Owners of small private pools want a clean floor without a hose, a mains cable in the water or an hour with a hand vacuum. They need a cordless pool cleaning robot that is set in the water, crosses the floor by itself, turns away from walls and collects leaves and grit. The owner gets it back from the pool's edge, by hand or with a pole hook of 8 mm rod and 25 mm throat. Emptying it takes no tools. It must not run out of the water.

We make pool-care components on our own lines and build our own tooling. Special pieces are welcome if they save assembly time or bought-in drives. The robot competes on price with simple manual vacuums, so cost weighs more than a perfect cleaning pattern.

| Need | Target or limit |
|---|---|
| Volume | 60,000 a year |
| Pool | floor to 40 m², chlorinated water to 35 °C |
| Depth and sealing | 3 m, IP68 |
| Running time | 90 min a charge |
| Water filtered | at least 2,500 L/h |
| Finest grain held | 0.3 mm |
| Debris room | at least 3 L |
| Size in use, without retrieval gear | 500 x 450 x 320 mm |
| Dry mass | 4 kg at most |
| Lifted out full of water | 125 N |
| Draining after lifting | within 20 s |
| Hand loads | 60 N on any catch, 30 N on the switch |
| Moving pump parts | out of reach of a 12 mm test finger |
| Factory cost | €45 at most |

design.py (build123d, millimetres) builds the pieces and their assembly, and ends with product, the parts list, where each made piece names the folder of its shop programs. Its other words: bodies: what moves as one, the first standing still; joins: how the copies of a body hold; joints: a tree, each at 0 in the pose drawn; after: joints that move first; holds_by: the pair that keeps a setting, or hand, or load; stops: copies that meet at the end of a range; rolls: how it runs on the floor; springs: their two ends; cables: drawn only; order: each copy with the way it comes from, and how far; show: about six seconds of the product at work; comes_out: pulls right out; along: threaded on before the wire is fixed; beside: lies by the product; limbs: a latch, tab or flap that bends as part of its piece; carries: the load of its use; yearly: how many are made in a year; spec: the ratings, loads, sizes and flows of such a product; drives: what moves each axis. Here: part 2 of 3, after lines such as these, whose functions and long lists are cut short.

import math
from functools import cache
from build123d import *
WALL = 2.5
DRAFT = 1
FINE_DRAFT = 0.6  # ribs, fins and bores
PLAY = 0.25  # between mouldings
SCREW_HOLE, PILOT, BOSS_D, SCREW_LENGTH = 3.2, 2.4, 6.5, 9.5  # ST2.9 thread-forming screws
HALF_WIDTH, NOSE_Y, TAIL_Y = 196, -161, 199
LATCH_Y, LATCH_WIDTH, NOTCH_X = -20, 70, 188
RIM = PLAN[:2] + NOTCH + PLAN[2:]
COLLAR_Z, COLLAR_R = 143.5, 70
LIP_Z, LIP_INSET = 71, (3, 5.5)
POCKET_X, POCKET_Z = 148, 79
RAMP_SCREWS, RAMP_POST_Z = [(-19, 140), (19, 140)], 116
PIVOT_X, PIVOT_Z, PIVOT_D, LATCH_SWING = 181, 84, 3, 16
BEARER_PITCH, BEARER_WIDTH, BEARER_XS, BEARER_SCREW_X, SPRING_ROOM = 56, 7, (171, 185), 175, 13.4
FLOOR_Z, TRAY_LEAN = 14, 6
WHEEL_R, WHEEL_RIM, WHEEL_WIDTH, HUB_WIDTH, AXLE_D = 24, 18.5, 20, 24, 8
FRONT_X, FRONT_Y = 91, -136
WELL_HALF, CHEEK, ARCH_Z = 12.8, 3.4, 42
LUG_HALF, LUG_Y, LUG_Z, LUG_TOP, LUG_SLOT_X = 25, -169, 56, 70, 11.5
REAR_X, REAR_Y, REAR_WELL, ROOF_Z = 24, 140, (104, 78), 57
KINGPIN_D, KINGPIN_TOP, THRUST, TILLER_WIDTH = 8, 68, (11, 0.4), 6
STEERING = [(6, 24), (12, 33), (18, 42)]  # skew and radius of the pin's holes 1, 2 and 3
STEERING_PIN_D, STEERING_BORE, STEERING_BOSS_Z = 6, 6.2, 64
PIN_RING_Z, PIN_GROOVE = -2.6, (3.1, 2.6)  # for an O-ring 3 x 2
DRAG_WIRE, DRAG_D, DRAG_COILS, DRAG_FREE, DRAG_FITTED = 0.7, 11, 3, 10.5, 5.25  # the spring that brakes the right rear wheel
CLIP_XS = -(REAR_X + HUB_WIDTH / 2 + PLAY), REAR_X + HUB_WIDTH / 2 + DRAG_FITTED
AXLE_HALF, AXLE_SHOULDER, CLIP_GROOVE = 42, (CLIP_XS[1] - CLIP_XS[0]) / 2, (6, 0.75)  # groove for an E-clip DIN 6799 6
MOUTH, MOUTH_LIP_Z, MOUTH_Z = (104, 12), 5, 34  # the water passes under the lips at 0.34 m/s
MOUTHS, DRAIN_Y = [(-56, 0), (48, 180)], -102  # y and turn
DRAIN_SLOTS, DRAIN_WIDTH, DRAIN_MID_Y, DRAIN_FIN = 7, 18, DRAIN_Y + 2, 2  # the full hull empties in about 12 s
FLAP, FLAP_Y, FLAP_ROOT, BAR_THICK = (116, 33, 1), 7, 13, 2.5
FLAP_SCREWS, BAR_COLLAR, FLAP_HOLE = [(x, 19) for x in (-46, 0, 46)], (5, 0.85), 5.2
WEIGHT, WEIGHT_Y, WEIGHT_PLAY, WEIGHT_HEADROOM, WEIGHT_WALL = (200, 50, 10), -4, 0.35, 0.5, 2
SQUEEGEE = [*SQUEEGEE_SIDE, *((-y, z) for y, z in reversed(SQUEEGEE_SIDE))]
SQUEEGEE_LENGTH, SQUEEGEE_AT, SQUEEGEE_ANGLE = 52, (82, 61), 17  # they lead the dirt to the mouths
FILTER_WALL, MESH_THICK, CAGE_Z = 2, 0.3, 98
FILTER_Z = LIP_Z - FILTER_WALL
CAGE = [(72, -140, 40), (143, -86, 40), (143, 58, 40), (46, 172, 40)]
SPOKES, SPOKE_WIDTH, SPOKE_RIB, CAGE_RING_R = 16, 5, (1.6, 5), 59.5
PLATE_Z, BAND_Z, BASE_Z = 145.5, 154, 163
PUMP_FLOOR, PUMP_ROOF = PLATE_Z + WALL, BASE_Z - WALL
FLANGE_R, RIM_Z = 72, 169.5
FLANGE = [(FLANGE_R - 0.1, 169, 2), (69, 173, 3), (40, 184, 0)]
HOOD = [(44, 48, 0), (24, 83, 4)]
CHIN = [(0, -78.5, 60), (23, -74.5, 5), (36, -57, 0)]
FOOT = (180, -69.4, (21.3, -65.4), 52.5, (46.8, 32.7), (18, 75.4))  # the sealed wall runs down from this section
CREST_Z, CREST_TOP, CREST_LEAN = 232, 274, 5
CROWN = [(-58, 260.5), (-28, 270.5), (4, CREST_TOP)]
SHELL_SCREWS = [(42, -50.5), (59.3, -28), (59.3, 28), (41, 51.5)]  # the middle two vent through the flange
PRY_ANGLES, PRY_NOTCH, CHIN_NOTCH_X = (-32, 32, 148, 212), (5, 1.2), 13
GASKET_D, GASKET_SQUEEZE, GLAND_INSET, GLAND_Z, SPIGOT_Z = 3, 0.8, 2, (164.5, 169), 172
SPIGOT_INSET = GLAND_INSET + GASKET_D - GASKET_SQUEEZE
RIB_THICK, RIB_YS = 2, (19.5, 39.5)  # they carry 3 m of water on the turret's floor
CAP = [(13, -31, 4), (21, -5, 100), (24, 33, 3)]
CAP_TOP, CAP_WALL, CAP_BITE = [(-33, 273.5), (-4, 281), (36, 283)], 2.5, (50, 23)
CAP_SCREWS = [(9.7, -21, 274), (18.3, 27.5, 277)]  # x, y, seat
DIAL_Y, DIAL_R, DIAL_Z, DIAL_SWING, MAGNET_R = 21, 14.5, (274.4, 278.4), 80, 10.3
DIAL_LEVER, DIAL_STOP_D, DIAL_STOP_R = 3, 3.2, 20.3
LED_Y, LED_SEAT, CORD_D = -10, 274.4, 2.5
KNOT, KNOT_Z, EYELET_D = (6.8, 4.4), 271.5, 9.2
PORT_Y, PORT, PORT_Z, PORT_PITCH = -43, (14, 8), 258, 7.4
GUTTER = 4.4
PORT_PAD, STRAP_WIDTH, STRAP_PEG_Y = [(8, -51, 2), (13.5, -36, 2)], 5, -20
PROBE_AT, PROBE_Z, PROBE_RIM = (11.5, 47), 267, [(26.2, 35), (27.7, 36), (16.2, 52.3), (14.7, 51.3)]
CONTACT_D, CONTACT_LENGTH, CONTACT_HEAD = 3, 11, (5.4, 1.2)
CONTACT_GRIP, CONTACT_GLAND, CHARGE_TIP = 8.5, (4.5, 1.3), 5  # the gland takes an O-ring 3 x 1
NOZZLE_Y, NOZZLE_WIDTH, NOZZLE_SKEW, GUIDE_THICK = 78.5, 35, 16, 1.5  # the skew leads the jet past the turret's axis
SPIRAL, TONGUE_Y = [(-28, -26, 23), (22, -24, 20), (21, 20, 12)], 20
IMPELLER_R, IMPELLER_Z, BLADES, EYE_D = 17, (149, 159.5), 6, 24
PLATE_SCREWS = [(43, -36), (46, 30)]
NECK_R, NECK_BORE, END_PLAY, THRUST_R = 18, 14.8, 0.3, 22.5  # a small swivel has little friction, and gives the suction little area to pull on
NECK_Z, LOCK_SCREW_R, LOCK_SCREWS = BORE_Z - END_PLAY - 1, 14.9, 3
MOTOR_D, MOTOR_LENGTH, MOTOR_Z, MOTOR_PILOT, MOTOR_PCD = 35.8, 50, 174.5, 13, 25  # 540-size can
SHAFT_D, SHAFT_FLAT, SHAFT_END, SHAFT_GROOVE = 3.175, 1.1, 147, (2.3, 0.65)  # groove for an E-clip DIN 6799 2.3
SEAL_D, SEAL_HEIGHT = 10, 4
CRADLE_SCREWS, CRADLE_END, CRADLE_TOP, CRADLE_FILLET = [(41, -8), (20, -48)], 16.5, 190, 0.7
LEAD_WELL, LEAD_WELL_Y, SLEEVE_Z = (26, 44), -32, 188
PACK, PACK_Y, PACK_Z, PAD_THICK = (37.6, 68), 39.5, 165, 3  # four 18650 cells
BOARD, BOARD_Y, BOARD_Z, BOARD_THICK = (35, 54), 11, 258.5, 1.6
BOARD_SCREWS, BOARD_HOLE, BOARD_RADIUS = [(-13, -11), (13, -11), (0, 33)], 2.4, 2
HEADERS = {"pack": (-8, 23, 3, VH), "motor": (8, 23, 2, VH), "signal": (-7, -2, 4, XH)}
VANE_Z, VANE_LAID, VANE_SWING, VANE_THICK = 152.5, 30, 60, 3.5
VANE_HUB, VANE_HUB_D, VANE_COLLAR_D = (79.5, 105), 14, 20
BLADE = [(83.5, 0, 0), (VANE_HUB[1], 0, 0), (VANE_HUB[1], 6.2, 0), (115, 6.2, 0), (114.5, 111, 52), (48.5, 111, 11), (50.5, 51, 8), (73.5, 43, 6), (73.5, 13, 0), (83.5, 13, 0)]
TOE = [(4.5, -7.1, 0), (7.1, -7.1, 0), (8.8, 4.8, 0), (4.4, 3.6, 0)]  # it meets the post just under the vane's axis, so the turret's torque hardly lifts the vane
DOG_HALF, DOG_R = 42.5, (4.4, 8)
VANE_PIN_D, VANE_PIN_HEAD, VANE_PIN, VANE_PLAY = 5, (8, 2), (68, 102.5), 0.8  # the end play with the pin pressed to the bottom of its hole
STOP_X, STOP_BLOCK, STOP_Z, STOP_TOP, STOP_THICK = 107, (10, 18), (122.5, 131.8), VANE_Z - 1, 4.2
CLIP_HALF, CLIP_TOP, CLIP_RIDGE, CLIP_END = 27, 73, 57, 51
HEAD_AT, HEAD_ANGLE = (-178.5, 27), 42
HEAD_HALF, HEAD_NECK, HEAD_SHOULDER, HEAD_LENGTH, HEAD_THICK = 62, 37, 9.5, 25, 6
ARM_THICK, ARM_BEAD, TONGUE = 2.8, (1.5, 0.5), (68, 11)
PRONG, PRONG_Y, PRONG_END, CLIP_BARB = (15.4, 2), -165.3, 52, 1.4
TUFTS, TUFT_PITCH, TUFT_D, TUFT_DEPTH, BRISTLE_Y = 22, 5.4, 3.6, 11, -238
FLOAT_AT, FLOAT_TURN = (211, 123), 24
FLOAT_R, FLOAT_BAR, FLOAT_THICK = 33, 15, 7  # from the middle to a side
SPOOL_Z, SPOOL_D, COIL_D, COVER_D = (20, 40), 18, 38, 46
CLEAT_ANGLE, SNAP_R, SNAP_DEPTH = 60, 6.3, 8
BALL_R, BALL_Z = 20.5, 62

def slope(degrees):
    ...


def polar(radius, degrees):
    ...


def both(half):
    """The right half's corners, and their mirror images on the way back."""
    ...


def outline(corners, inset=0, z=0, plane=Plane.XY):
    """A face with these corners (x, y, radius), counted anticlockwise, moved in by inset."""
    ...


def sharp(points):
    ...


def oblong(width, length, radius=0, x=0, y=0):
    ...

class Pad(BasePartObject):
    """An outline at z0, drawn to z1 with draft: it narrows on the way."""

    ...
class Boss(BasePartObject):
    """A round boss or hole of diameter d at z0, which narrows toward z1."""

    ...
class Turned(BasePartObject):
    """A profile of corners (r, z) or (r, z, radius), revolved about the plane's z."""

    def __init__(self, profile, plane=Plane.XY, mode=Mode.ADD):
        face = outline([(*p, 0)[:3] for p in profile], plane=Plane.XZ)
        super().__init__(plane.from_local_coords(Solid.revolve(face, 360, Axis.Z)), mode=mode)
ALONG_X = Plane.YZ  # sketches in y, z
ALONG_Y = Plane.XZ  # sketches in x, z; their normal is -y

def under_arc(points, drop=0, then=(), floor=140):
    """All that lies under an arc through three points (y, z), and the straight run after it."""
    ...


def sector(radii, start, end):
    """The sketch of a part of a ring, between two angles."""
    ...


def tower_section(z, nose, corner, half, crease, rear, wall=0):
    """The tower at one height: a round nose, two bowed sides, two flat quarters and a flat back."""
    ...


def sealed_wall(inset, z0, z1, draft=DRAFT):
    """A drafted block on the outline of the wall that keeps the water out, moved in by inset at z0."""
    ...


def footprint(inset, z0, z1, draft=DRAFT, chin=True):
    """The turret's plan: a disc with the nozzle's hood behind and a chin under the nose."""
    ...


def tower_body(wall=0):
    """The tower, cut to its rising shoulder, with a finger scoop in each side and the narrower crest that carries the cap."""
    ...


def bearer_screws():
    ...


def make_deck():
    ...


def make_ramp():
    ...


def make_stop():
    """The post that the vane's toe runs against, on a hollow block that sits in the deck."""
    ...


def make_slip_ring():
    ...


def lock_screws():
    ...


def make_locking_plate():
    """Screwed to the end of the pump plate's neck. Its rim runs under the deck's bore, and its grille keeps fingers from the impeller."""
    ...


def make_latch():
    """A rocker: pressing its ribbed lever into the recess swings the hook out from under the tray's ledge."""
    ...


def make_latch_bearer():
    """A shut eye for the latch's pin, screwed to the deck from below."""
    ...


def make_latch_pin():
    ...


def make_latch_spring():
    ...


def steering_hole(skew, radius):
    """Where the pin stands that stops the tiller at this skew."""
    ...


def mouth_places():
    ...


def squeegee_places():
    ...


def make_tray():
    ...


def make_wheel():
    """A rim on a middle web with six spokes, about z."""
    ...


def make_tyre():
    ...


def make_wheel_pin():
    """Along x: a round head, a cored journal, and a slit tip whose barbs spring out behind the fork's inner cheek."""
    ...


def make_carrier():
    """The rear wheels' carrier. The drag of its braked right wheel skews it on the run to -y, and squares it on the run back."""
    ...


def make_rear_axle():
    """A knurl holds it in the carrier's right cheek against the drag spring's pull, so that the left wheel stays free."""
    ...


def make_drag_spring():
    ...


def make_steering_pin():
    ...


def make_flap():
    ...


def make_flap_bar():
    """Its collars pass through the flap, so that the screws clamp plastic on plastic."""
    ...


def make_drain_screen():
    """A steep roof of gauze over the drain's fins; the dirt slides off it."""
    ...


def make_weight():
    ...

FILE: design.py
def make_weight_cover():
    """Its skirt drops over the pocket's wall, and ultrasound welds it on all round; it is drawn with its energy director melted."""
    plan, wall = oblong(*WEIGHT[:2], 0.1), WEIGHT_PLAY + WEIGHT_WALL
    with BuildPart() as cover:
        Pad(plan, -2, WEIGHT_HEADROOM + WEIGHT_WALL, DRAFT, -wall - 1.6)
        Pad(plan, 0, -2, -8, -wall, mode=Mode.SUBTRACT)
        Pad(plan, 0, WEIGHT_HEADROOM, DRAFT, -WEIGHT_PLAY, mode=Mode.SUBTRACT)  # it lands on the wall, clear of the bar
    return cover.part


def make_squeegee():
    with BuildPart() as strip:
        Pad(sharp(SQUEEGEE), -SQUEEGEE_LENGTH / 2, SQUEEGEE_LENGTH / 2, 0, plane=ALONG_X)
    return strip.part


# ---------------------------------------------------------------- filter cover

def cage(depth, z0=FILTER_Z):
    """The filter's dome, so far under its outer face."""
    with BuildPart() as dome:
        Pad(both(CAGE), z0, CAGE_Z - depth, 45, 1.41 * depth + z0 - LIP_Z)
    return dome.part


def make_filter_frame():
    """The deck's lip clamps its rim; ribbed spokes and four posts, which stand under the collar, carry the suction."""
    rise, skew = CAGE_Z - LIP_Z, 180 / SPOKES
    with BuildPart() as frame:
        Pad(both(RIM), FILTER_Z, LIP_Z, 0, LIP_INSET[0] + 0.4)
        add(cage(0, LIP_Z))
        with BuildPart():
            with PolarLocations(CAGE_RING_R + 65, SPOKES, skew):
                Pad(oblong(130, SPOKE_RIB[0]), CAGE_Z + SPOKE_RIB[1], LIP_Z, -FINE_DRAFT)
            Pad(both(CAGE), LIP_Z, CAGE_Z + SPOKE_RIB[1], 45, -SPOKE_RIB[1], mode=Mode.INTERSECT)
            Pad(both(CAGE), LIP_Z, CAGE_Z + SPOKE_RIB[1], 3, mode=Mode.INTERSECT)
        add(cage(FILTER_WALL), mode=Mode.SUBTRACT)
        with BuildSketch(Plane.XY.offset(FILTER_Z)):
            add(outline(both(CAGE), 5))
            add(outline(both(CAGE), rise - 2), mode=Mode.SUBTRACT)
            add(outline(both(CAGE), rise + 4))
            with PolarLocations(100, SPOKES, skew):
                Rectangle(200, SPOKE_WIDTH, mode=Mode.SUBTRACT)
            Circle(CAGE_RING_R + SPOKE_WIDTH / 2, mode=Mode.SUBTRACT)
            Circle(CAGE_RING_R - SPOKE_WIDTH / 2)
            with PolarLocations(30, SPOKES // 2, skew):
                Rectangle(60, SPOKE_WIDTH, mode=Mode.SUBTRACT)
            Circle(20, mode=Mode.SUBTRACT)
        extrude(amount=rise + 5, mode=Mode.SUBTRACT)
        with BuildPart():
            Boss(2 * CAGE_RING_R + SPOKE_RIB[0], CAGE_Z + SPOKE_RIB[1], CAGE_Z, -FINE_DRAFT)
            Boss(2 * CAGE_RING_R - SPOKE_RIB[0], CAGE_Z + SPOKE_RIB[1], CAGE_Z, FINE_DRAFT, mode=Mode.SUBTRACT)
        with PolarLocations(CAGE_RING_R, 4, 5 * skew):
            for size in ((10, 2.4), (2.4, 10)):
                Pad(oblong(*size), CAGE_Z, COLLAR_Z - WALL - 0.5, FINE_DRAFT)
        Pad(oblong(30, 2, 0.9), CAGE_Z - 1, CAGE_Z + 12)
    return frame.part


def make_filter_mesh():
    with BuildPart() as mesh:
        add(cage(FILTER_WALL))
        add(cage(FILTER_WALL + MESH_THICK), mode=Mode.SUBTRACT)
    return mesh.part


# ---------------------------------------------------------------- turret

def seam_notches():
    """The middles of the notches in the shell's edge: four in the flange, two in the chin."""
    (_, y0, _), (x1, y1, _) = CHIN[:2]
    lean = math.degrees(math.atan2(y1 - y0, x1))
    return [*(Location((*polar(FLANGE_R - WALL / 2, angle), BASE_Z), angle) for angle in PRY_ANGLES),
            *(Location((side * CHIN_NOTCH_X, y0 + CHIN_NOTCH_X * slope(lean) + WALL / 2, BASE_Z), side * lean - 90) for side in (1, -1))]


def contacts():
    """x, y and seat of the water probes and the charge pins."""
    return both([(*PROBE_AT, PROBE_Z)]) + both([(PORT_PITCH / 2, PORT_Y, PORT_Z)])


def make_shell():
    with BuildPart() as shell:
        Turned([(0, BASE_Z), (FLANGE_R, BASE_Z), *FLANGE, (0, FLANGE[-1][1])])
        Pad(both(CHIN), BASE_Z, RIM_Z)
        Pad(both(HOOD), BASE_Z, RIM_Z, 20)
        add(tower_body())

        # Under the flange a wet, vented gallery runs round the sealed wall
        with BuildPart(mode=Mode.SUBTRACT):
            Turned([(0, BASE_Z), (FLANGE_R - WALL, BASE_Z), (FLANGE_R - WALL - 0.1, RIM_Z - 1.5), (67.5, 170.8), (48, 178.2), (0, 178.2)])
            for lobe, roof in ((HOOD, BASE_Z + 3), (CHIN, RIM_Z - 2)):
                Pad(both(lobe), BASE_Z, roof, DRAFT, WALL)
            add(sealed_wall(0, BASE_Z, FOOT[0], -FINE_DRAFT), mode=Mode.SUBTRACT)
        with BuildPart(mode=Mode.SUBTRACT):
            add(tower_body(WALL))
            add(sealed_wall(WALL, FOOT[0], BASE_Z, -DRAFT))
            add(sealed_wall(SPIGOT_INSET - 1.1, BASE_Z, CREST_TOP, FINE_DRAFT), mode=Mode.INTERSECT)
            Pad(oblong(*PORT, 3.9, y=PORT_Y), PORT_Z - WALL, CREST_TOP, -DRAFT, -1.8, mode=Mode.SUBTRACT)
            Pad(oblong(GUTTER, 16, y=PORT_Y - 8), PORT_Z - WALL, CREST_TOP, -DRAFT, -1.8, mode=Mode.SUBTRACT)
            Boss(KNOT[0] + 4.6, KNOT_Z - 2.2, CREST_TOP, -DRAFT, mode=Mode.SUBTRACT)

        # The seal's gland and its lead-in
        add(sealed_wall(GLAND_INSET, BASE_Z, GLAND_Z[1], FINE_DRAFT), mode=Mode.SUBTRACT)
        add(sealed_wall(GLAND_INSET - 0.9, BASE_Z, GLAND_Z[0] + 0.2, 32), mode=Mode.SUBTRACT)

        # Screw bosses, vents, and notches in the seam
        with Locations(*both(SHELL_SCREWS)):
            Boss(6, 172.5, BASE_Z)
            Boss(PILOT, BASE_Z, 171.5, FINE_DRAFT, mode=Mode.SUBTRACT)
        with Locations(*both(SHELL_SCREWS[1:3])):
            Boss(2.2, BASE_Z, 180, 0, mode=Mode.SUBTRACT)
        with Locations(*seam_notches()):
            Box(4.6, PRY_NOTCH[0], 2 * PRY_NOTCH[1], mode=Mode.SUBTRACT)

        # Blind bosses for the cap and the board; ribs that hold the pack down
        with BuildPart():
            for x, y, seat in both(CAP_SCREWS):
                with Locations((x, y)):
                    Boss(6, CREST_TOP, seat - SCREW_LENGTH - 2.2)
            with Locations(*BOARD_SCREWS):
                Boss(5, CREST_TOP, BOARD_Z + BOARD_THICK)
            with GridLocations(10, 0, 2, 1):
                Pad(oblong(1.8, 24, y=PACK_Y + 14), CREST_TOP, PACK_Z + PACK[1] + PAD_THICK - 1, FINE_DRAFT)
            add(tower_body(WALL / 2), mode=Mode.INTERSECT)
        for x, y, seat in both(CAP_SCREWS):
            with Locations((x, y)):
                Boss(PILOT, CREST_TOP + 1, seat - SCREW_LENGTH - 0.7, FINE_DRAFT, mode=Mode.SUBTRACT)
        with Locations(*BOARD_SCREWS):
            Boss(1.8, BOARD_Z + BOARD_THICK, 266.5, FINE_DRAFT, mode=Mode.SUBTRACT)

        # Water probes in cups, with a rib between them and a rim outside each
        Pad(oblong(1.8, 10, y=PROBE_AT[1]), 263, PROBE_Z + 1)
        for rim in (PROBE_RIM, [(-x, y) for x, y in reversed(PROBE_RIM)]):
            Pad(sharp(rim), 261.5, PROBE_Z - 0.5)
        with Locations(*both([PROBE_AT])):
            Boss(CONTACT_HEAD[0] + 3.2, 263, PROBE_Z + 1.5)
            Boss(CONTACT_HEAD[0] + 0.5, PROBE_Z + 2, PROBE_Z, mode=Mode.SUBTRACT)

        # Charge port; a slot at its floor's level drains it into the gutter down the nose
        Pad(oblong(*PORT, 3.9, y=PORT_Y), PORT_Z, CREST_TOP, -DRAFT, mode=Mode.SUBTRACT)
        Pad(oblong(GUTTER, 20, y=PORT_Y - 10), PORT_Z, CREST_TOP, -DRAFT, mode=Mode.SUBTRACT)
        Pad(sharp([(-70, 233), (-61.6, 233), (-59.6, 243), (-52.6, 266), (-70, 266)]), -GUTTER / 2, GUTTER / 2, 0, plane=ALONG_X, mode=Mode.SUBTRACT)

        # Probes and pins are pressed in from outside, down to their heads, each through an O-ring
        with Locations(*contacts()):
            Boss(7.6, -CONTACT_GLAND[1], -CONTACT_GRIP)
        with Locations(*contacts()):
            Boss(CONTACT_GLAND[0], 0, -CONTACT_GLAND[1], 0, mode=Mode.SUBTRACT)
            Boss(CONTACT_D - 0.04, 0, -CONTACT_GRIP, 0, mode=Mode.SUBTRACT)
        Boss(KNOT[0] + 0.6, KNOT_Z, CREST_TOP + 1, -DRAFT, mode=Mode.SUBTRACT)  # the knot's well

        # Switch pivot and its two stops; seat of the lamp's window
        with Locations((0, DIAL_Y)):
            Boss(4, CREST_TOP - 1, DIAL_Z[1] - 0.3, 0)
            beyond = math.degrees(math.asin((DIAL_LEVER + DIAL_STOP_D) / 2 / DIAL_STOP_R))
            with Locations(*[polar(DIAL_STOP_R, 90 + side * (DIAL_SWING / 2 + beyond)) for side in (1, -1)]):
                Boss(DIAL_STOP_D, CREST_TOP - 1, CREST_TOP + 2.8, 0)
        with Locations((0, LED_Y)):
            Pad(oblong(6, 11, 2), CREST_TOP - 2.5, LED_SEAT)
            Boss(3, LED_SEAT, LED_SEAT - 8, 0, mode=Mode.SUBTRACT)

        # Two notches in the back
        for y, z in ((74.3, 181), (68.8, 204)):
            Pad(oblong(10, 8, 1, y=y + 4), z, z + 12, -DRAFT, mode=Mode.SUBTRACT)
    return shell.part


def vane_end():
    """Sketches in y, z about the vane's axis; their normal points out, to -x."""
    return Plane((0, 0, VANE_Z), (0, -1, 0), (-1, 0, 0))


def make_base():
    """The turret's floor and the pump's roof."""
    hub = vane_end()
    with BuildPart() as base:
        add(footprint(0, BASE_Z, BAND_Z, 5))
        add(footprint(WALL + 0.6, PUMP_ROOF, BAND_Z, -DRAFT), mode=Mode.SUBTRACT)
        Pad(oblong(NOZZLE_WIDTH + 7.5, 30, y=80), PUMP_ROOF, BAND_Z, -DRAFT, mode=Mode.SUBTRACT)

        # The seal's spigot and ledge, and a fence that keeps the shell's wall from spreading
        for outer, inner, top in ((SPIGOT_INSET, SPIGOT_INSET + 2, SPIGOT_Z), (GLAND_INSET + 0.2, SPIGOT_INSET + 1, GLAND_Z[0]), (-1.7, -0.15, BASE_Z + 2.5)):
            with BuildPart():
                add(sealed_wall(outer, BASE_Z, top, FINE_DRAFT))
                add(sealed_wall(inner, BASE_Z, top, -FINE_DRAFT), mode=Mode.SUBTRACT)

        # The pack's sleeve, and ribs from it to the spigot
        with BuildPart():
            for y in RIB_YS:
                Pad(oblong(130, RIB_THICK, y=y), BASE_Z, SPIGOT_Z - 0.5, FINE_DRAFT)
            Pad(oblong(RIB_THICK, 40, y=PACK_Y + 20), BASE_Z, SPIGOT_Z - 0.5, FINE_DRAFT)
            add(sealed_wall(SPIGOT_INSET + 1, BASE_Z, SPIGOT_Z), mode=Mode.INTERSECT)
        sleeve = oblong(PACK[0], PACK[0], PACK[0] / 4, y=PACK_Y)
        Pad(sleeve, BASE_Z, SLEEVE_Z, FINE_DRAFT, -2.4)
        Pad(sleeve, BASE_Z, SLEEVE_Z, -FINE_DRAFT, -PLAY, mode=Mode.SUBTRACT)

        # The vane's hub: a socket for its pin, and a ring with the two slots that limit its swing
        with BuildPart():
            Boss(VANE_COLLAR_D, FLANGE_R - 2, VANE_HUB[0] - VANE_PLAY / 2, DRAFT, hub)
            Boss(2 * FLANGE_R + 0.8, BAND_Z, VANE_Z - VANE_COLLAR_D, -DRAFT, mode=Mode.SUBTRACT)
        with BuildPart():
            roof = PUMP_ROOF + 1 - VANE_Z
            Pad([(-5, roof, 0), (-4.8, -4.8, 4.5), (4.8, -4.8, 4.5), (5, roof, 0)], VANE_PIN[0] - 4, FLANGE_R + 2, 0, plane=hub)
            Pad(oblong(20, 20, x=-7.3 - VANE_PIN[0]), BASE_Z, PLATE_Z, mode=Mode.INTERSECT)
        Pad(oblong(3.5, 5, 1, x=-VANE_PIN[0] - 0.8), BASE_Z, VANE_Z + VANE_PIN_D, mode=Mode.SUBTRACT)
        start, end = 180 - VANE_LAID - VANE_SWING - DOG_HALF, 180 - VANE_LAID + DOG_HALF
        with BuildSketch(hub.offset(VANE_HUB[0])):
            for turn in (0, 180):
                add(sector((DOG_R[0] - 0.4, DOG_R[1] + 0.4), start + turn, end + turn))
        extrude(amount=-5.2, mode=Mode.SUBTRACT)
        Boss(VANE_PIN_D - 0.08, VANE_PIN[0], VANE_HUB[0], 0, hub, Mode.SUBTRACT)

        # One boss centres the motor's pilot and seats the lip seal, which the water presses home; the screw bosses
        Boss(MOTOR_PILOT + 3.6, BASE_Z, MOTOR_Z - WALL - 0.3)
        Boss(MOTOR_PILOT + 0.2, MOTOR_Z, PUMP_ROOF + SEAL_HEIGHT + 2.2, FINE_DRAFT, mode=Mode.SUBTRACT)
        Boss(SEAL_D - 0.25, PUMP_ROOF, PUMP_ROOF + SEAL_HEIGHT, 0, mode=Mode.SUBTRACT)
        Boss(SEAL_D + 0.45, PUMP_ROOF, PUMP_ROOF + 1, 25, mode=Mode.SUBTRACT)
        Boss(SHAFT_D + 1.5, PUMP_ROOF, MOTOR_Z, 0, mode=Mode.SUBTRACT)
        with Locations(*both(CRADLE_SCREWS)):
            tip = BASE_Z + WALL - SCREW_LENGTH
            Boss(BOSS_D, PUMP_ROOF, tip - 2.7)
            Boss(PILOT, BASE_Z, tip - 0.7, FINE_DRAFT, mode=Mode.SUBTRACT)
        with Locations(*both(PLATE_SCREWS)):
            Boss(BOSS_D, PUMP_ROOF, PUMP_FLOOR + WALL)
            Boss(PILOT, PUMP_FLOOR, PUMP_ROOF - 0.3, FINE_DRAFT, mode=Mode.SUBTRACT)
        with Locations(*both(SHELL_SCREWS)):
            Boss(SCREW_HOLE, PUMP_ROOF, BASE_Z, 0, mode=Mode.SUBTRACT)
    return base.part


def make_base_seal():
    """A round cord of soft silicone, 40 Shore A, that is stretched round the base's spigot."""
    path = tower_section(GASKET_D / 2, *FOOT[1:], (GLAND_INSET + SPIGOT_INSET) / 2).outer_wire()
    with BuildPart() as seal:
        with BuildSketch(Plane(path @ 0, z_dir=path % 0)):
            Circle(GASKET_D / 2)
        sweep(path=path)
    return seal.part


def duct(side, y):
    """A point on the right (1) or left (-1) wall of the nozzle."""
    return side * NOZZLE_WIDTH / 2 / math.cos(math.radians(NOZZLE_SKEW)) + (y - NOZZLE_Y) * slope(NOZZLE_SKEW), y


VOLUTE = [(*duct(1, 90), 0), (*duct(-1, 90), 0), (*duct(-1, 12), 30), *SPIRAL, (*duct(1, TONGUE_Y), 0.8)]


def make_pump_plate():
    """The orange pan under the turret: inlet eye, volute, nozzle, and the neck that it turns on."""
    with BuildPart() as plate:
        add(footprint(1.9, BAND_Z, PLATE_Z, 14, False))
        add(footprint(2.2, BAND_Z, PLATE_Z, DRAFT, False), mode=Mode.INTERSECT)
        add(footprint(1.9 + WALL, BAND_Z, PUMP_FLOOR, 14, False), mode=Mode.SUBTRACT)
        for x, y in both(PLATE_SCREWS):  # ribs lead the robot's weight from the neck to the screws
            with Locations(Rot(0, 0, math.degrees(math.atan2(y, x)))):
                Pad(oblong(math.hypot(x, y), 1.9, x=math.hypot(x, y) / 2), PUMP_FLOOR, PUMP_ROOF - 1, FINE_DRAFT)
        with BuildPart():
            Pad(VOLUTE, PUMP_FLOOR - 1, PUMP_ROOF, DRAFT, -2)
            Pad(oblong(200, 200, y=NOZZLE_Y - 100), PUMP_FLOOR - 1, PUMP_ROOF, mode=Mode.INTERSECT)
        Pad(VOLUTE, PUMP_FLOOR, PUMP_ROOF, -DRAFT, mode=Mode.SUBTRACT)
        with Locations(Location((0, NOZZLE_Y), -NOZZLE_SKEW)), GridLocations((NOZZLE_WIDTH + GUIDE_THICK) / 3, 0, 2, 1):  # guides aim the jet and bar a finger
            Pad(oblong(GUIDE_THICK, 22, 0.7, y=-13.5), PUMP_FLOOR, PUMP_ROOF, FINE_DRAFT)
        Pad(oblong(12, 11, x=-FLANGE_R + 3), VANE_Z - 5.4, BAND_Z, -DRAFT, mode=Mode.SUBTRACT)
        with Locations(*[Location((*polar(FLANGE_R - 3.5, angle), BAND_Z), angle) for angle in PRY_ANGLES]):
            Box(6, PRY_NOTCH[0], 2 * PRY_NOTCH[1], mode=Mode.SUBTRACT)

        # The neck is the journal and the inlet; three bosses in its wall take the locking plate's screws
        Turned([(0, NECK_Z), (NECK_R - 0.7, NECK_Z), (NECK_R - 0.17, NECK_Z + 0.6), (NECK_R, PLATE_Z), (0, PLATE_Z)])
        with BuildPart(mode=Mode.SUBTRACT):
            Turned([(0, NECK_Z), (NECK_BORE + 0.3, NECK_Z), (NECK_BORE, PLATE_Z - 2), (EYE_D / 2, PLATE_Z + 1), (0, PLATE_Z + 1)])
            with Locations(*lock_screws()):
                Boss(7, PUMP_FLOOR, NECK_Z, mode=Mode.SUBTRACT)
        Boss(EYE_D + 0.4, NECK_Z, PUMP_FLOOR, FINE_DRAFT, mode=Mode.SUBTRACT)
        with Locations(*lock_screws()):
            Boss(PILOT, NECK_Z, NECK_Z + SCREW_LENGTH + 1, FINE_DRAFT, mode=Mode.SUBTRACT)

        # Sleeves slip over the base's four bosses
        with Locations(*both(PLATE_SCREWS)):
            Boss(BOSS_D + 4, PUMP_FLOOR, PUMP_ROOF - 1, FINE_DRAFT)
            Boss(BOSS_D + 0.5, PUMP_ROOF, PUMP_FLOOR + WALL, mode=Mode.SUBTRACT)
            Boss(6.2, PLATE_Z, PUMP_FLOOR, mode=Mode.SUBTRACT)
            Boss(SCREW_HOLE, PLATE_Z, BAND_Z, 0, mode=Mode.SUBTRACT)
    return plate.part


def shaft_section(less=0):
    """The motor shaft's D."""
    with BuildSketch() as section:
        Circle((SHAFT_D - less) / 2)
        with Locations((SHAFT_FLAT - less / 2 + 2, 0)):
            Rectangle(4, 6, mode=Mode.SUBTRACT)
    return section.sketch


def make_impeller():
    """Six blades that lean back from a clockwise turn, under a disc. The hub ends level with them, so that the clip slides on flat."""
    low, high = IMPELLER_Z
    with BuildPart() as impeller:
        Turned([(0, low), (3.8, low, 0.6), (4, high - 2, 1), (IMPELLER_R, high - 2), (IMPELLER_R, high), (0, high)])
        with BuildSketch(Plane.XY.offset(high - 2), mode=Mode.PRIVATE) as blade:
            SlotArc(Wire(Edge.make_three_point_arc(polar(8.8, 0), polar(12.5, 22), polar(IMPELLER_R - 1.1, 37))), 1.7)
        with PolarLocations(0, BLADES):
            add(Solid.extrude_taper(blade.sketch.face(), (0, 0, low - high + 2), DRAFT))
        with BuildSketch(Plane.XY.offset(SHAFT_END)):
            add(shaft_section(0.03))
        extrude(amount=high - SHAFT_END, mode=Mode.SUBTRACT)
    return impeller.part

def make_cradle():
    """A zinc casting: the motor's seat, a collar round its can, a wide foot and a well for the leads' slack.

    Bedded in thermal paste, it passes the motor's 5.6 W through the turret's wet floor with a rise of some 22 K, and it balances the pack."""
    seat, bore, well = MOTOR_Z - WALL, MOTOR_D + 0.1, oblong(*LEAD_WELL, 5, y=LEAD_WELL_Y)
    level = lambda z: cradle.faces().filter_by(lambda face: face.bounding_box().size.Z < 0.01).filter_by_position(Axis.Z, z - 0.01, z + 0.01)
    with BuildPart() as cradle:
        add(sealed_wall(SPIGOT_INSET + 2.4, BASE_Z, BASE_Z + WALL, 2))
        Pad(well, BASE_Z, CRADLE_TOP - 3, DRAFT, -2.6)
        Pad(well, BASE_Z + WALL, CRADLE_TOP, -1.5, mode=Mode.SUBTRACT)
        Boss(bore + 6, BASE_Z, CRADLE_TOP)
        Boss(bore, MOTOR_Z, CRADLE_TOP, -1.5, mode=Mode.SUBTRACT)
        well_floor, foot = level(BASE_Z + WALL).sort_by(SortBy.AREA)
        fillet([*foot.inner_wires().edges(), *well_floor.edges(), *level(MOTOR_Z).edges()], CRADLE_FILLET)
        Pad(oblong(120, 100, y=CRADLE_END - 50), BASE_Z, CRADLE_TOP, mode=Mode.INTERSECT)
        Pad(oblong(22, 20, y=CRADLE_END), MOTOR_Z, CRADLE_TOP, -1.5, mode=Mode.SUBTRACT)
        with BuildPart(mode=Mode.SUBTRACT):
            Boss(bore, BASE_Z, seat, 2)
            Pad(oblong(60, 60, y=CRADLE_END - 32), BASE_Z, seat, 2, mode=Mode.INTERSECT)
        fillet(level(seat).edges(), CRADLE_FILLET)
        Boss(MOTOR_PILOT + 0.5, MOTOR_Z, seat, -2, mode=Mode.SUBTRACT)
        with GridLocations(MOTOR_PCD, 0, 2, 1):
            Boss(SCREW_HOLE, MOTOR_Z, seat, -2, mode=Mode.SUBTRACT)
        with Locations(*both(CRADLE_SCREWS)):
            Boss(SCREW_HOLE, BASE_Z, BASE_Z + WALL, -2, mode=Mode.SUBTRACT)
    return cradle.part


def make_pad():
    with BuildPart() as pad:
        Pad(oblong(28, 28, 6), 0, PAD_THICK, 0)
    return pad.part


def make_board():
    with BuildPart() as board:
        Pad(oblong(*BOARD, BOARD_RADIUS, y=BOARD_Y), 0, BOARD_THICK, 0)
        with Locations(*BOARD_SCREWS):
            Hole(BOARD_HOLE / 2)
        for x, y, pins, (pitch, hole, *_) in HEADERS.values():
            with Locations((x, y)), GridLocations(pitch, 0, pins, 1):
                Hole(hole / 2)
    return board.part


def make_contact(tip=0):
    """Water probe, and with a tip the charge pin. The shank is knurled below the O-ring's band."""
    radius, (head, height) = CONTACT_D / 2, CONTACT_HEAD
    top = [(head / 2, height), (radius, height), (radius, height + tip - 0.5), (radius - 0.4, height + tip)] if tip else [(head / 2, height, 0.4)]
    with BuildPart() as pin:
        Turned([(0, -CONTACT_LENGTH), (radius - 0.3, -CONTACT_LENGTH), (radius, 0.5 - CONTACT_LENGTH), (radius, 0), (head / 2, 0), *top, (0, height + tip)])
    return pin.part


def make_cap():
    groove = STRAP_WIDTH + 1
    with BuildPart() as cap:
        Pad(both(CAP), 266, 290, 2)
        add(under_arc(CAP_TOP), mode=Mode.INTERSECT)
        fillet(cap.faces().sort_by(Axis.Z)[-1].edges(), 1.2)
        with BuildPart(mode=Mode.SUBTRACT):
            Pad(both([(16.5, -18, 3), (20.5, -4, 0), CAP[2]]), 266, 290, 2, 1.8)
            add(under_arc(CAP_TOP, CAP_WALL), mode=Mode.INTERSECT)
            with Locations(*[(x, y) for x, y, _ in both(CAP_SCREWS)]):
                Boss(8.6, 290, 266, mode=Mode.SUBTRACT)
            with Locations((0, DIAL_Y)):
                Boss(8, 290, DIAL_Z[1], mode=Mode.SUBTRACT)
            # The knot that lifts the robot bears on an eyelet in a box of ribs
            Boss(EYELET_D, KNOT_Z + KNOT[1], 290, -DRAFT, mode=Mode.SUBTRACT)
            Pad(oblong(60, 2.5, y=4.9), 290, 266, FINE_DRAFT, mode=Mode.SUBTRACT)
            Pad(oblong(60, 2, y=-3.4), KNOT_Z + KNOT[1], 290, -FINE_DRAFT, mode=Mode.SUBTRACT)
            with GridLocations(EYELET_D, 0, 2, 1):
                Pad(oblong(2.2, 30, y=-10), 290, 266, FINE_DRAFT, mode=Mode.SUBTRACT)
            with Locations((0, CAP_BITE[0])):
                Boss(2 * CAP_BITE[1] + 4.2, 290, 266, mode=Mode.SUBTRACT)
        add(under_arc(CROWN), mode=Mode.SUBTRACT)
        with Locations((0, CAP_BITE[0])):
            Boss(2 * CAP_BITE[1], 270, 290, -DRAFT, mode=Mode.SUBTRACT)
        with Locations((0, DIAL_Y)):
            Boss(2 * DIAL_R + 1, 270, DIAL_Z[1], mode=Mode.SUBTRACT)
        with BuildPart(mode=Mode.SUBTRACT):
            Pad(oblong(groove, 40, 1, y=-23.5), 270, 290, -DRAFT, 0.1)
            add(under_arc(CAP_TOP, 1.2), mode=Mode.SUBTRACT)
        Pad(oblong(3.9, 10.3, 1.2, y=LED_Y), 270, 290, 0, mode=Mode.SUBTRACT)
        Boss(CORD_D + 0.7, 270, 290, 0, mode=Mode.SUBTRACT)
        with Locations((0, STRAP_PEG_Y)):
            Boss(2.6, 268, 290, 0, mode=Mode.SUBTRACT)
        for x, y, seat in both(CAP_SCREWS):
            with Locations((x, y)):
                Boss(5.9, seat, 290, -DRAFT, mode=Mode.SUBTRACT)
                Boss(SCREW_HOLE, 268, 290, 0, mode=Mode.SUBTRACT)
    return cap.part


def make_switch():
    """A dial with a lever along x; it swings a magnet over the board's reed contact."""
    thick = DIAL_Z[1] - DIAL_Z[0]
    with BuildPart() as dial:
        Turned([(2.1, 0), (3.6, 0), (3.7, 0.8), (5.8, 0.8), (5.9, 0), (DIAL_R, 0), (DIAL_R - 0.1, thick, 0.6), (2.2, thick)])
        with BuildPart():
            Pad([(13, 0, 0), (21.5, 0, 0), (21, 285 - DIAL_Z[0], 1.5), (16, 285 - DIAL_Z[0], 1.5), (13, thick - 0.5, 0)], -3, 3, 0, plane=ALONG_Y)
            Pad(oblong(60, DIAL_LEVER), 0, 12, mode=Mode.INTERSECT)
        with Locations((-MAGNET_R, 0)):  # for a disc magnet 6 x 3
            Boss(6.1, 0, 3, 0, mode=Mode.SUBTRACT)
    return dial.part


def make_window():
    with BuildPart() as window:
        Pad(oblong(3.6, 10, 1.2), 0, 3.8)
        Boss(2.9, 0, BOARD_Z + 4 - LED_SEAT, FINE_DRAFT)
    return window.part


def make_port_cap():
    """A soft plug over the charge pins, on a strap that is pegged into the cap's groove."""
    with BuildPart() as plug:
        Pad(both(PORT_PAD), 255, 280, 0)
        Pad(oblong(STRAP_WIDTH, 10, 1, y=PORT_PAD[0][1] - 1), 255, 280, 0)
        add(under_arc(CROWN, -2), mode=Mode.INTERSECT)
        with BuildPart(mode=Mode.SUBTRACT):
            add(under_arc(CROWN))
            with BuildPart(mode=Mode.SUBTRACT):
                Pad(oblong(*PORT, 3.9, y=PORT_Y), CREST_TOP, PORT_Z + 3, DRAFT, -0.55)
                Pad(oblong(*PORT, 3.9, y=PORT_Y), CREST_TOP, PORT_Z + 3, -DRAFT, 1.5, mode=Mode.SUBTRACT)
        with BuildPart():
            Pad(oblong(STRAP_WIDTH, 15, 0, y=STRAP_PEG_Y - 4.5), 265, 285, 0)
            add(under_arc(CAP_TOP, -0.1), mode=Mode.INTERSECT)
            add(under_arc(CAP_TOP, 1.2), mode=Mode.SUBTRACT)
        Pad(sharp([(-37, 268.7), (-34.6, 269.5), (-31.9, 272.7), (-31.9, 273.9), (-33, 273.4), (-35.5, 270.6), (-37, 270)]), -STRAP_WIDTH / 2, STRAP_WIDTH / 2, 0, plane=ALONG_X)
        with Locations((0, STRAP_PEG_Y)):
            Boss(2.9, 277, 272.6, 0)
    return plug.part


def make_vane():
    """The paddle lies along y, about a hub along x. Laid back, its toe hangs behind the stop; upright, it clears it."""
    hub = Plane((0, 0, 0), (0, 1, 0), (1, 0, 0))
    with BuildPart() as vane:
        with BuildPart():
            Pad([(-x, y, r) for x, y, r in reversed(BLADE)], -VANE_THICK / 2, VANE_THICK / 2, 0)
        Turned([(0, -VANE_HUB[1]), (VANE_HUB_D / 2, -VANE_HUB[1] + 0.1), (VANE_HUB_D / 2, -VANE_HUB[0] - 3.6), (VANE_COLLAR_D / 2, -VANE_HUB[0] - 3.4), (VANE_COLLAR_D / 2, -VANE_HUB[0] - 0.15), (0, -VANE_HUB[0])], hub)
        with BuildPart():
            Pad(TOE, -120, -100, 0, plane=hub.rotated((-VANE_LAID, 0, 0)))
            Pad(oblong(8.5, 60, x=-110.5), VANE_THICK / 2, -15, mode=Mode.INTERSECT)
        with BuildSketch(hub.offset(-VANE_HUB[0] - 1)):  # two dogs for the slots of the base
            for turn in (0, 180):
                add(sector(DOG_R, turn - DOG_HALF, turn + DOG_HALF))
            waist, end = DOG_R[0] + 0.05, DOG_R[0] + 0.05 + DOG_R[1] * slope(DRAFT)
            Polygon(*both([(end, -DOG_R[1]), (waist, 0), (end, DOG_R[1])]), align=None, mode=Mode.SUBTRACT)
        extrude(amount=4.8)
        Boss(VANE_PIN_D + 0.8, -VANE_PIN[1], -VANE_HUB[0] + 1, FINE_DRAFT, hub, Mode.SUBTRACT)
        Boss(VANE_PIN_HEAD[0] + 0.5, -VANE_HUB[1] - 1, VANE_PLAY / 2 - VANE_PIN[1], 0, hub, Mode.SUBTRACT)
    return vane.part


def make_vane_pin():
    """Its tip is knurled where it stands in the base."""
    radius, length, (head, height) = VANE_PIN_D / 2, VANE_PIN[1] - VANE_PIN[0], VANE_PIN_HEAD
    with BuildPart() as pin:
        Turned([(0, -length), (radius - 0.4, -length), (radius, 0.8 - length), (radius, 0), (head / 2, 0), (head / 2, height, 0.5), (0, height)])
    return pin.part


# ---------------------------------------------------------------- brush

def barb_window():
    return oblong(12, 12, y=LUG_Y + 5.1), CLIP_TOP + 1, LUG_Z - 0.2


def make_brush_clip():
    """Two prongs drop into the tray's lug, and a barb snaps under it."""
    back, ridge = LUG_Y - 0.2, CLIP_RIDGE
    with BuildPart() as clip:
        Pad([(NOSE_Y - 0.6, LUG_TOP, 0), (NOSE_Y - 0.7, CLIP_TOP, 0), (back - 2.7, CLIP_TOP, 3), (back - 3, ridge + 5, 8), (back - 4.6, ridge, 0), (back - 3.5, ridge - 1, 0),
             (back - 3.4, CLIP_END - 4, 0), (back - 0.3, CLIP_END - 4, 0), (back, LUG_TOP, 0)], -30, 30, 0, plane=ALONG_X)
        front = both([(5, CLIP_END - 4, 0), (8, CLIP_END, 0), (CLIP_HALF - 0.1, CLIP_END, 0), (CLIP_HALF, ridge, 0), (CLIP_HALF - 0.3, CLIP_TOP + 0.01, 2.5)])
        Pad(front, 150, 190, 0, plane=ALONG_Y, mode=Mode.INTERSECT)
        Pad(oblong(44, 1.3, y=back - 1.85), CLIP_END + 1, CLIP_END - 8, FINE_DRAFT)  # the tongue that the arm is moulded over
        with BuildPart(mode=Mode.PRIVATE) as prong:  # its pointed end enters before the barb meets the lug
            Pad(oblong(*PRONG), LUG_TOP + 1, PRONG_END, FINE_DRAFT)
            chamfer(prong.faces().sort_by(Axis.Z)[0].edges().filter_by(Axis.Y), 1.5)
            Pad(sharp([(-1.2, PRONG_END), (0.1, PRONG_END), (-1.2, PRONG_END + 3.2)]), -10, 10, 0, plane=ALONG_X, mode=Mode.SUBTRACT)
        with Locations((0, PRONG_Y)), GridLocations(2 * LUG_SLOT_X + 3, 0, 2, 1):
            add(prong.part)
        tip, under = LUG_Y + CLIP_BARB, LUG_Z - 0.2
        Pad(sharp([(back - 1, under - 4.4), (back - 0.3, under - 4.4), (tip, under - 0.9), (tip, under - 0.5), (tip - 0.5, under), (back - 1, under)]), -5, 5, 0, plane=ALONG_X)
        Pad(*barb_window(), mode=Mode.SUBTRACT)
    return clip.part


def head_place():
    return Pos(0, *HEAD_AT) * Rot(HEAD_ANGLE - 90, 0, 0)


def make_brush_head():
    """Its neck is at z = 0, and the tufts point down."""
    with BuildPart() as head:
        with BuildSketch(ALONG_Y):
            with BuildLine():
                for side in (1, -1):
                    ThreePointArc((side * HEAD_NECK, 0), (side * (HEAD_NECK + 11), -6.5), (side * HEAD_HALF, -HEAD_SHOULDER))
                Line((HEAD_NECK, 0), (-HEAD_NECK, 0))
                Polyline((HEAD_HALF, -HEAD_SHOULDER), (HEAD_HALF, -HEAD_LENGTH), (-HEAD_HALF, -HEAD_LENGTH), (-HEAD_HALF, -HEAD_SHOULDER))
            make_face()
        extrude(amount=HEAD_THICK, both=True)
        with BuildPart(mode=Mode.INTERSECT):
            for end in (0, -HEAD_LENGTH):
                Pad(oblong(2 * HEAD_HALF - 0.2, HEAD_THICK, 1.2), -HEAD_SHOULDER, end, FINE_DRAFT)
        Pad(oblong(TONGUE[0], ARM_THICK), 0, -TONGUE[1] - 0.5, FINE_DRAFT, 0.1, mode=Mode.SUBTRACT)
        for x in tuft_xs():
            with Locations((x, 0)):
                Boss(TUFT_D, -HEAD_LENGTH, TUFT_DEPTH - HEAD_LENGTH + (2.5 if HEAD_NECK < abs(x) else 0), FINE_DRAFT, mode=Mode.SUBTRACT)
    return head.part


def tuft_xs():
    return [(k - (TUFTS - 1) / 2) * TUFT_PITCH for k in range(TUFTS)]


def make_brush_arm():
    """The soft neck, moulded over the clip's tongue; its own tongue is pressed into the head's slot."""
    y, angle = LUG_Y - 2.05, math.radians(HEAD_ANGLE)
    along = lambda length: (HEAD_AT[0] - length * math.cos(angle), HEAD_AT[1] - length * math.sin(angle))
    knee = (y, HEAD_AT[1] + (y - HEAD_AT[0]) * math.tan(angle))
    front = lambda end: both([(HEAD_NECK - 1.5, 15, 0), (HEAD_NECK - 1.5, 28.5, 0), (CLIP_HALF - 0.3, 36, 16), (CLIP_HALF - 0.3, end, 0)])
    with BuildPart() as arm:
        for thick in (ARM_THICK + 2 * ARM_BEAD[1], ARM_THICK):  # a bead along each edge, and the web between them
            with BuildSketch(ALONG_X):
                with BuildLine():
                    FilletPolyline((y, CLIP_END), knee, along(0), radius=20)
                trace(line_width=thick)
            extrude(amount=40, both=True)
            if thick > ARM_THICK:
                Pad(front(CLIP_TOP), 150, 200, 0, ARM_BEAD[0], ALONG_Y, Mode.SUBTRACT)
        Pad(front(CLIP_END), 150, 200, 0, plane=ALONG_Y, mode=Mode.INTERSECT)
        with Locations(head_place()):
            Pad(oblong(TONGUE[0], ARM_THICK), 0, -TONGUE[1], 0)
            Pad(oblong(TONGUE[0], ARM_THICK + 0.5), -3, -5, 6)  # a barb
        add(make_brush_clip(), mode=Mode.SUBTRACT)
    return arm.part


def make_tuft():
    """A tuft of bristles, bent along the floor, in the head's frame."""
    frame = head_place().inverse()
    with BuildPart() as tuft:
        Boss(TUFT_D + 0.05, -HEAD_LENGTH, TUFT_DEPTH - HEAD_LENGTH, FINE_DRAFT)
        with BuildSketch(Plane.XY.offset(-HEAD_LENGTH)):
            Ellipse(TUFT_D / 2, TUFT_D / 2 - 0.05)
        for y, z, dip, thick in ((-204, 5.3, 28, 2.8), (-218, 1.5, 6, 1.8), (BRISTLE_Y, 0.8, 0, 1)):
            with BuildSketch(Plane(frame * Pos(0, y, z) * Rot(dip - 90, 0, 0))):
                Ellipse(TUFT_PITCH / 2 - 0.03, thick / 2)
        loft()
    return tuft.part


# ---------------------------------------------------------------- floats

def triangle(side, radius):
    """Corners of a triangle whose sides lie so far from its middle."""
    return [(*polar(2 * side, angle), radius) for angle in (0, 120, 240)]


def make_float():
    """A triangular ring for the pole's hook, with three legs that carry the cord's spool."""
    low, high = SPOOL_Z
    ring = [(*polar(54, angle + side), 1.5) for angle in (0, 120, 240) for side in (-8, 8)]
    hole = triangle(FLOAT_R - FLOAT_BAR, 3)
    with BuildPart() as frame:
        Pad(ring, 0, FLOAT_THICK, 8)
        Pad(hole, 0, FLOAT_THICK, mode=Mode.SUBTRACT)
        with BuildPart(mode=Mode.SUBTRACT):
            Pad(ring, 0, FLOAT_THICK - 2, 8, 2)
            Pad(hole, 0, FLOAT_THICK - 2, -DRAFT, -2, mode=Mode.SUBTRACT)
        with BuildPart(mode=Mode.PRIVATE) as leg:
            Pad(sharp([(33.5, FLOAT_THICK - 2), (36.5, FLOAT_THICK - 1), (16.5, low - 0.3), (13.2, low - 1)]), -4, 4, 0, plane=ALONG_Y)
            Pad(oblong(80, 6.2), 0, low, FINE_DRAFT, mode=Mode.INTERSECT)
        with PolarLocations(0, 3):
            add(leg.part)
        inner = SPOOL_D / 2 - 1.8
        Turned([(inner, low - 2), (17, low - 2), (17, low), (SPOOL_D / 2, low), (SPOOL_D / 2 - 0.3, high), (SNAP_R + 0.7, high), (SNAP_R + 0.1, high - 0.8), (SNAP_R, high - SNAP_DEPTH),
                (SNAP_R + 0.6, high - SNAP_DEPTH - 0.6)])
        with Locations(Rot(0, 0, CLEAT_ANGLE)):  # the cord jams in this cleat, and runs from under the spool up its bore
            Pad(sharp([(10, -0.6), (18, -2.4), (18, 2.4), (10, 0.6)]), low - 3, low, 0, mode=Mode.SUBTRACT)
    return frame.part


def make_float_cover():
    """Four fingers snap into the spool, and their sloping catches let go when the tab is pried; the ball lies in its dish."""
    stem, end = SNAP_R - 0.1, -SNAP_DEPTH - 3.5
    with BuildPart() as cover:
        Turned([(2, 0), (stem - 1.4, 0), (stem - 1.2, end), (stem - 0.4, end), (stem + 0.55, -SNAP_DEPTH - 1), (stem + 0.55, -SNAP_DEPTH - 0.6), (stem, -SNAP_DEPTH - 0.05),
                (stem, 0), (COVER_D / 2, 0), (COVER_D / 2, 2, 0.8), (2, 2)])
        for turn in (45, -45):
            with Locations(Rot(0, 0, turn)):
                Pad(oblong(SPOOL_D, 3), 0, end, -DRAFT, mode=Mode.SUBTRACT)
        Pad(oblong(14, 14, 5, x=COVER_D / 2 - 2), 0, 2, 0)
        Turned([(8, 2), (10, 2), (9.8, BALL_Z - SPOOL_Z[1] - math.sqrt(BALL_R ** 2 - 9.8 ** 2)), (8.2, BALL_Z - SPOOL_Z[1] - math.sqrt(BALL_R ** 2 - 8.2 ** 2) - 0.1)])
    return cover.part


def make_ball_half():
    """Half of the ball, with the tube that the cord runs through."""
    with BuildPart() as half:
        with BuildSketch(ALONG_Y):
            Circle(BALL_R)
            with BuildSketch(mode=Mode.SUBTRACT):
                Circle(BALL_R - 1.8)
                Polygon((0, 0), (3.8, 0), (4, 13), (6.5, 19), (0, 19), align=None, mode=Mode.SUBTRACT)
            Polygon((2, 0), (BALL_R + 1, 0), (BALL_R + 1, BALL_R + 1), (5.5, BALL_R + 1), (2.2, 13.5), align=None, mode=Mode.INTERSECT)
        revolve(axis=Axis.Z)

        # A tongue on half of the rim, and a rebate for the other half's tongue
        extrude(sector((BALL_R - 1.8, BALL_R - 1), 3, 177), -1)
        extrude(sector((BALL_R - 2.4, BALL_R - 0.95), 182, 358), 1.1, mode=Mode.SUBTRACT)
    return half.part


# ---------------------------------------------------------------- bought parts

def make_screw(d, length, head, height, tip=0.8):
    with BuildPart() as screw:
        Turned([(0, -length), (d / 2 * (1 - tip), -length), (d / 2, tip * d - length), (d / 2, 0), (head / 2, 0), (head / 2, height / 2), (head / 3, height), (0, height)])
        for turn in (0, 90):
            with Locations((0, 0, height)):
                Box(head / 2, head / 8, height, rotation=(0, 0, turn), mode=Mode.SUBTRACT)
    return screw.part


def make_ring(inner, outer, height):
    with BuildPart() as ring:
        Turned([(inner / 2, 0), (outer / 2, 0), (outer / 2, height), (inner / 2, height)])
    return ring.part


def make_e_clip(groove, outside, thick):
    with BuildPart() as clip:
        add(make_ring(groove, outside, thick))
        Pad(sharp([(0, -0.43 * groove), (outside, -0.6 * groove), (outside, 0.6 * groove), (0, 0.43 * groove)]), 0, 1, 0, mode=Mode.SUBTRACT)
    return clip.part


def make_o_ring(bore, cord):
    with BuildPart() as ring:
        Torus((bore + cord) / 2, cord / 2)
    return ring.part


def make_lip_seal():
    with BuildPart() as seal:
        Turned([(SHAFT_D / 2, 0.6), (2.6, 0.6), (2.6, 2.8), (4, 2.8), (4, 0), (SEAL_D / 2, 0), (SEAL_D / 2, SEAL_HEIGHT), (2, SEAL_HEIGHT), (SHAFT_D / 2, 1.6)])
    return seal.part


def make_motor_can():
    """Its face is at z = 0, and the shaft points down."""
    radius, bore = MOTOR_D / 2, SHAFT_D / 2 + 0.03
    with BuildPart() as can:
        Turned([(bore, -4.5), (MOTOR_PILOT / 2, -4.5), (MOTOR_PILOT / 2, 0), (radius, 0, 1), (radius, MOTOR_LENGTH, 1), (6.5, MOTOR_LENGTH), (6.5, MOTOR_LENGTH + 4), (bore, MOTOR_LENGTH + 4),
                (bore, MOTOR_LENGTH - 3), (12, MOTOR_LENGTH - 3), (12, 6), (bore, 6)])
        with GridLocations(MOTOR_PCD, 0, 2, 1):
            Boss(3, 0, 5, 0, mode=Mode.SUBTRACT)
        with GridLocations(28, 0, 2, 1):
            Pad(oblong(0.6, 4.8), MOTOR_LENGTH, MOTOR_LENGTH + 6, 0)
    return can.part


def make_motor_rotor():
    """The shaft's end is chamfered, and its flat runs out in a ramp, for the seal's lip."""
    radius, end, (low, high) = SHAFT_D / 2, SHAFT_END - MOTOR_Z, (z - MOTOR_Z for z in IMPELLER_Z)
    with BuildPart() as rotor:
        Turned([(0, end), (radius - 0.4, end), (radius, end + 0.7), (radius, MOTOR_LENGTH + 4.5), (0, MOTOR_LENGTH + 4.5)])
        Boss(23, 6.2, 36, 0)
        Boss(8, 36, MOTOR_LENGTH - 3.2, 0)
        Pad(sharp([(SHAFT_FLAT, end), (SHAFT_D, end), (SHAFT_D, high + 1.4), (radius + 0.01, high + 1.4), (SHAFT_FLAT, high)]), -3, 3, 0, plane=ALONG_Y, mode=Mode.SUBTRACT)
        with Locations((0, 0, low - SHAFT_GROOVE[1])):
            add(make_ring(SHAFT_GROOVE[0], SHAFT_D + 1, SHAFT_GROOVE[1]), mode=Mode.SUBTRACT)
    return rotor.part


def make_pack():
    """Four cells in a sleeve, under their protection board."""
    with BuildPart() as pack:
        with BuildSketch():
            with GridLocations(PACK[0] / 2 - 0.2, PACK[0] / 2 - 0.2, 2, 2):
                Circle(PACK[0] / 4 + 0.1)
            Rectangle(PACK[0] - 5, PACK[0] / 2)
            Rectangle(PACK[0] / 2, PACK[0] - 5)
        extrude(amount=PACK[1])
    return pack.part


def make_socket(name):
    """A keyed header, hanging from z = 0."""
    _, _, pins, (pitch, hole, end, depth, height) = HEADERS[name]
    width = (pins - 1) * pitch + 2 * end
    with BuildPart() as socket:
        Pad(oblong(width, depth), 0, -height, 0)
        Pad(oblong(width - 1.4, depth - 1.4), -2, -height, 0, mode=Mode.SUBTRACT)
        Pad(oblong(2, 2, y=depth / 2), -2, -height, 0, mode=Mode.SUBTRACT)
        with GridLocations(pitch, 0, pins, 1):
            Boss(hole - 0.1, 0, BOARD_THICK + 1.5, 0)
    return socket.part


def make_plug(name):
    _, _, pins, (pitch, _, end, depth, height) = HEADERS[name]
    with BuildPart() as plug:
        Pad(oblong((pins - 1) * pitch + 2 * end - 1.38, depth - 1.38), -2, -height - 3, 0)
        Pad(oblong(1.8, 2, y=depth / 2 - 0.5), -2.5, -height - 3, 0)
    return plug.part


def make_disc(d, height):
    with BuildPart() as disc:
        Turned([(0, 0), (d / 2 - 0.2, 0), (d / 2, 0.2), (d / 2, height - 0.2), (d / 2 - 0.2, height), (0, height)])
    return disc.part


def make_coil():
    """The cord that isn't let out."""
    turns = int((SPOOL_Z[1] - SPOOL_Z[0]) / CORD_D)
    with BuildPart() as coil:
        with BuildSketch(ALONG_Y):
            with BuildLine():
                outside = Spline([(COIL_D / 2 - (0 if k % 2 else 0.3), k * CORD_D / 2) for k in range(2 * turns + 1)])
                Polyline(outside @ 1, (SPOOL_D / 2, turns * CORD_D), (SPOOL_D / 2, 0), outside @ 0)
            make_face()
        revolve(axis=Axis.Z)
    return coil.part


def make_knot():
    with BuildPart() as knot:
        Turned([(0, 0), (KNOT[0] / 2, 0, 1.2), (KNOT[0] / 2, KNOT[1], 0.8), (0, KNOT[1])])
    return knot.part


# ---------------------------------------------------------------- assembly

FLIP = Rot(180, 0, 0)
SIDES = (1, -1)
HALF_TURNS = [Rot(0, 0, 0), Rot(0, 0, 180)]
LATCHES = [Pos(0, LATCH_Y) * turn for turn in HALF_TURNS]
PIVOT = Pos(PIVOT_X, 0, PIVOT_Z) * Rot(90, 0, 0)
FLAPS = [*(Pos(0, 0, MOUTH_Z) * place for place in mouth_places()), Pos(0, DRAIN_Y, FLOOR_Z) * Rot(0, 180, 0)]
DIAL = Pos(0, DIAL_Y, DIAL_Z[0]) * Rot(0, 0, 90 + DIAL_SWING / 2)
FLOAT = Pos(*FLOAT_AT) * Rot(0, 0, FLOAT_TURN)
WHEELS = [Pos(side * x, y, WHEEL_R) * Rot(0, 90, 0) for x, y in ((FRONT_X, FRONT_Y), (REAR_X, REAR_Y)) for side in SIDES]
CONTACT_RINGS = [Pos(x, y, seat - CONTACT_GLAND[1] / 2) for x, y, seat in contacts()]
SOCKETS = {name: Pos(x, y, BOARD_Z) for name, (x, y, *_) in HEADERS.items()}
STEERING_PIN = Pos(*steering_hole(*STEERING[2]), STEERING_BOSS_Z)
REAR_AXLE = Pos(0, REAR_Y, WHEEL_R)

if __name__ == "__main__":
    ramp, stop, latch, spring, wheel, tyre, wheel_pin = make_ramp(), make_stop(), make_latch(), make_latch_spring(), make_wheel(), make_tyre(), make_wheel_pin()
    flap, bar, squeegee, probe, charge_pin, pad = make_flap(), make_flap_bar(), make_squeegee(), make_contact(), make_contact(CHARGE_TIP), make_pad()
    tuft, ball, clip, contact_ring, latch_pin, bearer = make_tuft(), make_ball_half(), make_e_clip(CLIP_GROOVE[0], 12, 0.7), make_o_ring(CONTACT_D, 1), make_latch_pin(), make_latch_bearer()
    screw, big_screw, small_screw, motor_screw = make_screw(2.9, SCREW_LENGTH, 5.5, 2.4), make_screw(3.5, SCREW_LENGTH, 6.6, 2.9), make_screw(2.2, 6.5, 4.2, 1.8), make_screw(3, 6, 5.6, 2.4, 0.2)
    assembly = Compound(children=[
        Location() * make_tray(),  # Tray-1
        Pos(0, WEIGHT_Y, FLOOR_Z + WALL) * make_weight(),  # Weight-1
        Pos(0, WEIGHT_Y, FLOOR_Z + WALL + WEIGHT[2]) * make_weight_cover(),  # Weight cover-1
        *[place * flap for place in FLAPS],  # Flap
        *[place * Pos(0, 0, BAR_COLLAR[1]) * bar for place in FLAPS],  # Flap bar
        *[place * Pos(x, y, BAR_COLLAR[1] + BAR_THICK) * screw for place in FLAPS for x, y in FLAP_SCREWS],  # Flap screw
        Pos(0, DRAIN_MID_Y, FLOOR_Z + WALL) * make_drain_screen(),  # Drain screen-1
        *[place * squeegee for place in squeegee_places()],  # Squeegee
        *[place * wheel for place in WHEELS],  # Wheel
        *[place * tyre for place in WHEELS],  # Tyre
        *[Pos(0, FRONT_Y, WHEEL_R) * turn * Pos(FRONT_X + WELL_HALF + CHEEK + 2, 0) * wheel_pin for turn in HALF_TURNS],  # Wheel pin
        Pos(0, REAR_Y) * make_carrier(),  # Steering carrier-1
        REAR_AXLE * Pos(sum(CLIP_XS) / 2, 0) * Rot(0, 90, 0) * make_rear_axle(),  # Rear axle-1
        REAR_AXLE * Pos(CLIP_XS[1] - DRAG_FITTED, 0) * Rot(0, 90, 0) * make_drag_spring(),  # Drag spring-1
        *[REAR_AXLE * Pos(x, 0) * Rot(0, side * 90, 0) * clip for side, x in zip(SIDES, reversed(CLIP_XS))],  # E-clip
        Pos(0, REAR_Y, KINGPIN_TOP + 0.3) * make_ring(4.3, 12, 1),  # Washer-1
        Pos(0, REAR_Y, KINGPIN_TOP + 1.3) * big_screw,  # Large screw-1
        STEERING_PIN * make_steering_pin(),  # Steering pin-1
        STEERING_PIN * Pos(0, 0, PIN_RING_Z) * make_o_ring(3, 2),  # Pin ring-1
        Location() * make_filter_frame(),  # Filter frame-1
        Location() * make_filter_mesh(),  # Filter mesh-1
        Location() * make_deck(),  # Deck-1
        *[turn * ramp for turn in HALF_TURNS],  # Jet ramp
        *[turn * Pos(STOP_X, 0) * stop for turn in HALF_TURNS],  # Stop
        *[turn * Pos(x, y, RAMP_POST_Z - WALL) * FLIP * screw for turn in HALF_TURNS for x, y in RAMP_SCREWS],  # Deck screw
        *[turn * Pos(STOP_X, 0, STOP_Z[0] - WALL) * FLIP * screw for turn in HALF_TURNS],  # Deck screw
        *[Pos(x, y, POCKET_Z - WALL) * FLIP * screw for x, y in bearer_screws()],  # Deck screw
        *[place * Pos(0, side * BEARER_PITCH / 2) * bearer for place in LATCHES for side in SIDES],  # Latch bearer
        *[place * latch for place in LATCHES],  # Latch
        *[place * PIVOT * Pos(0, 0, -LATCH_WIDTH / 2) * latch_pin for place in LATCHES],  # Latch pin
        *[place * PIVOT * spring for place in LATCHES],  # Latch spring
        Location() * make_slip_ring(),  # Slip ring-1
        Location() * make_locking_plate(),  # Locking plate-1
        Location() * make_pump_plate(),  # Pump plate-1
        *[Pos(x, y, PUMP_FLOOR) * FLIP * screw for x, y in both(PLATE_SCREWS)],  # Plate screw
        *[Pos(x, y, NECK_Z - WALL) * FLIP * screw for x, y in lock_screws()],  # Plate screw
        Location() * make_impeller(),  # Impeller-1
        Pos(0, 0, IMPELLER_Z[0] - SHAFT_GROOVE[1]) * make_e_clip(SHAFT_GROOVE[0], 6, 0.6),  # Shaft clip-1
        Location() * make_base(),  # Turret base-1
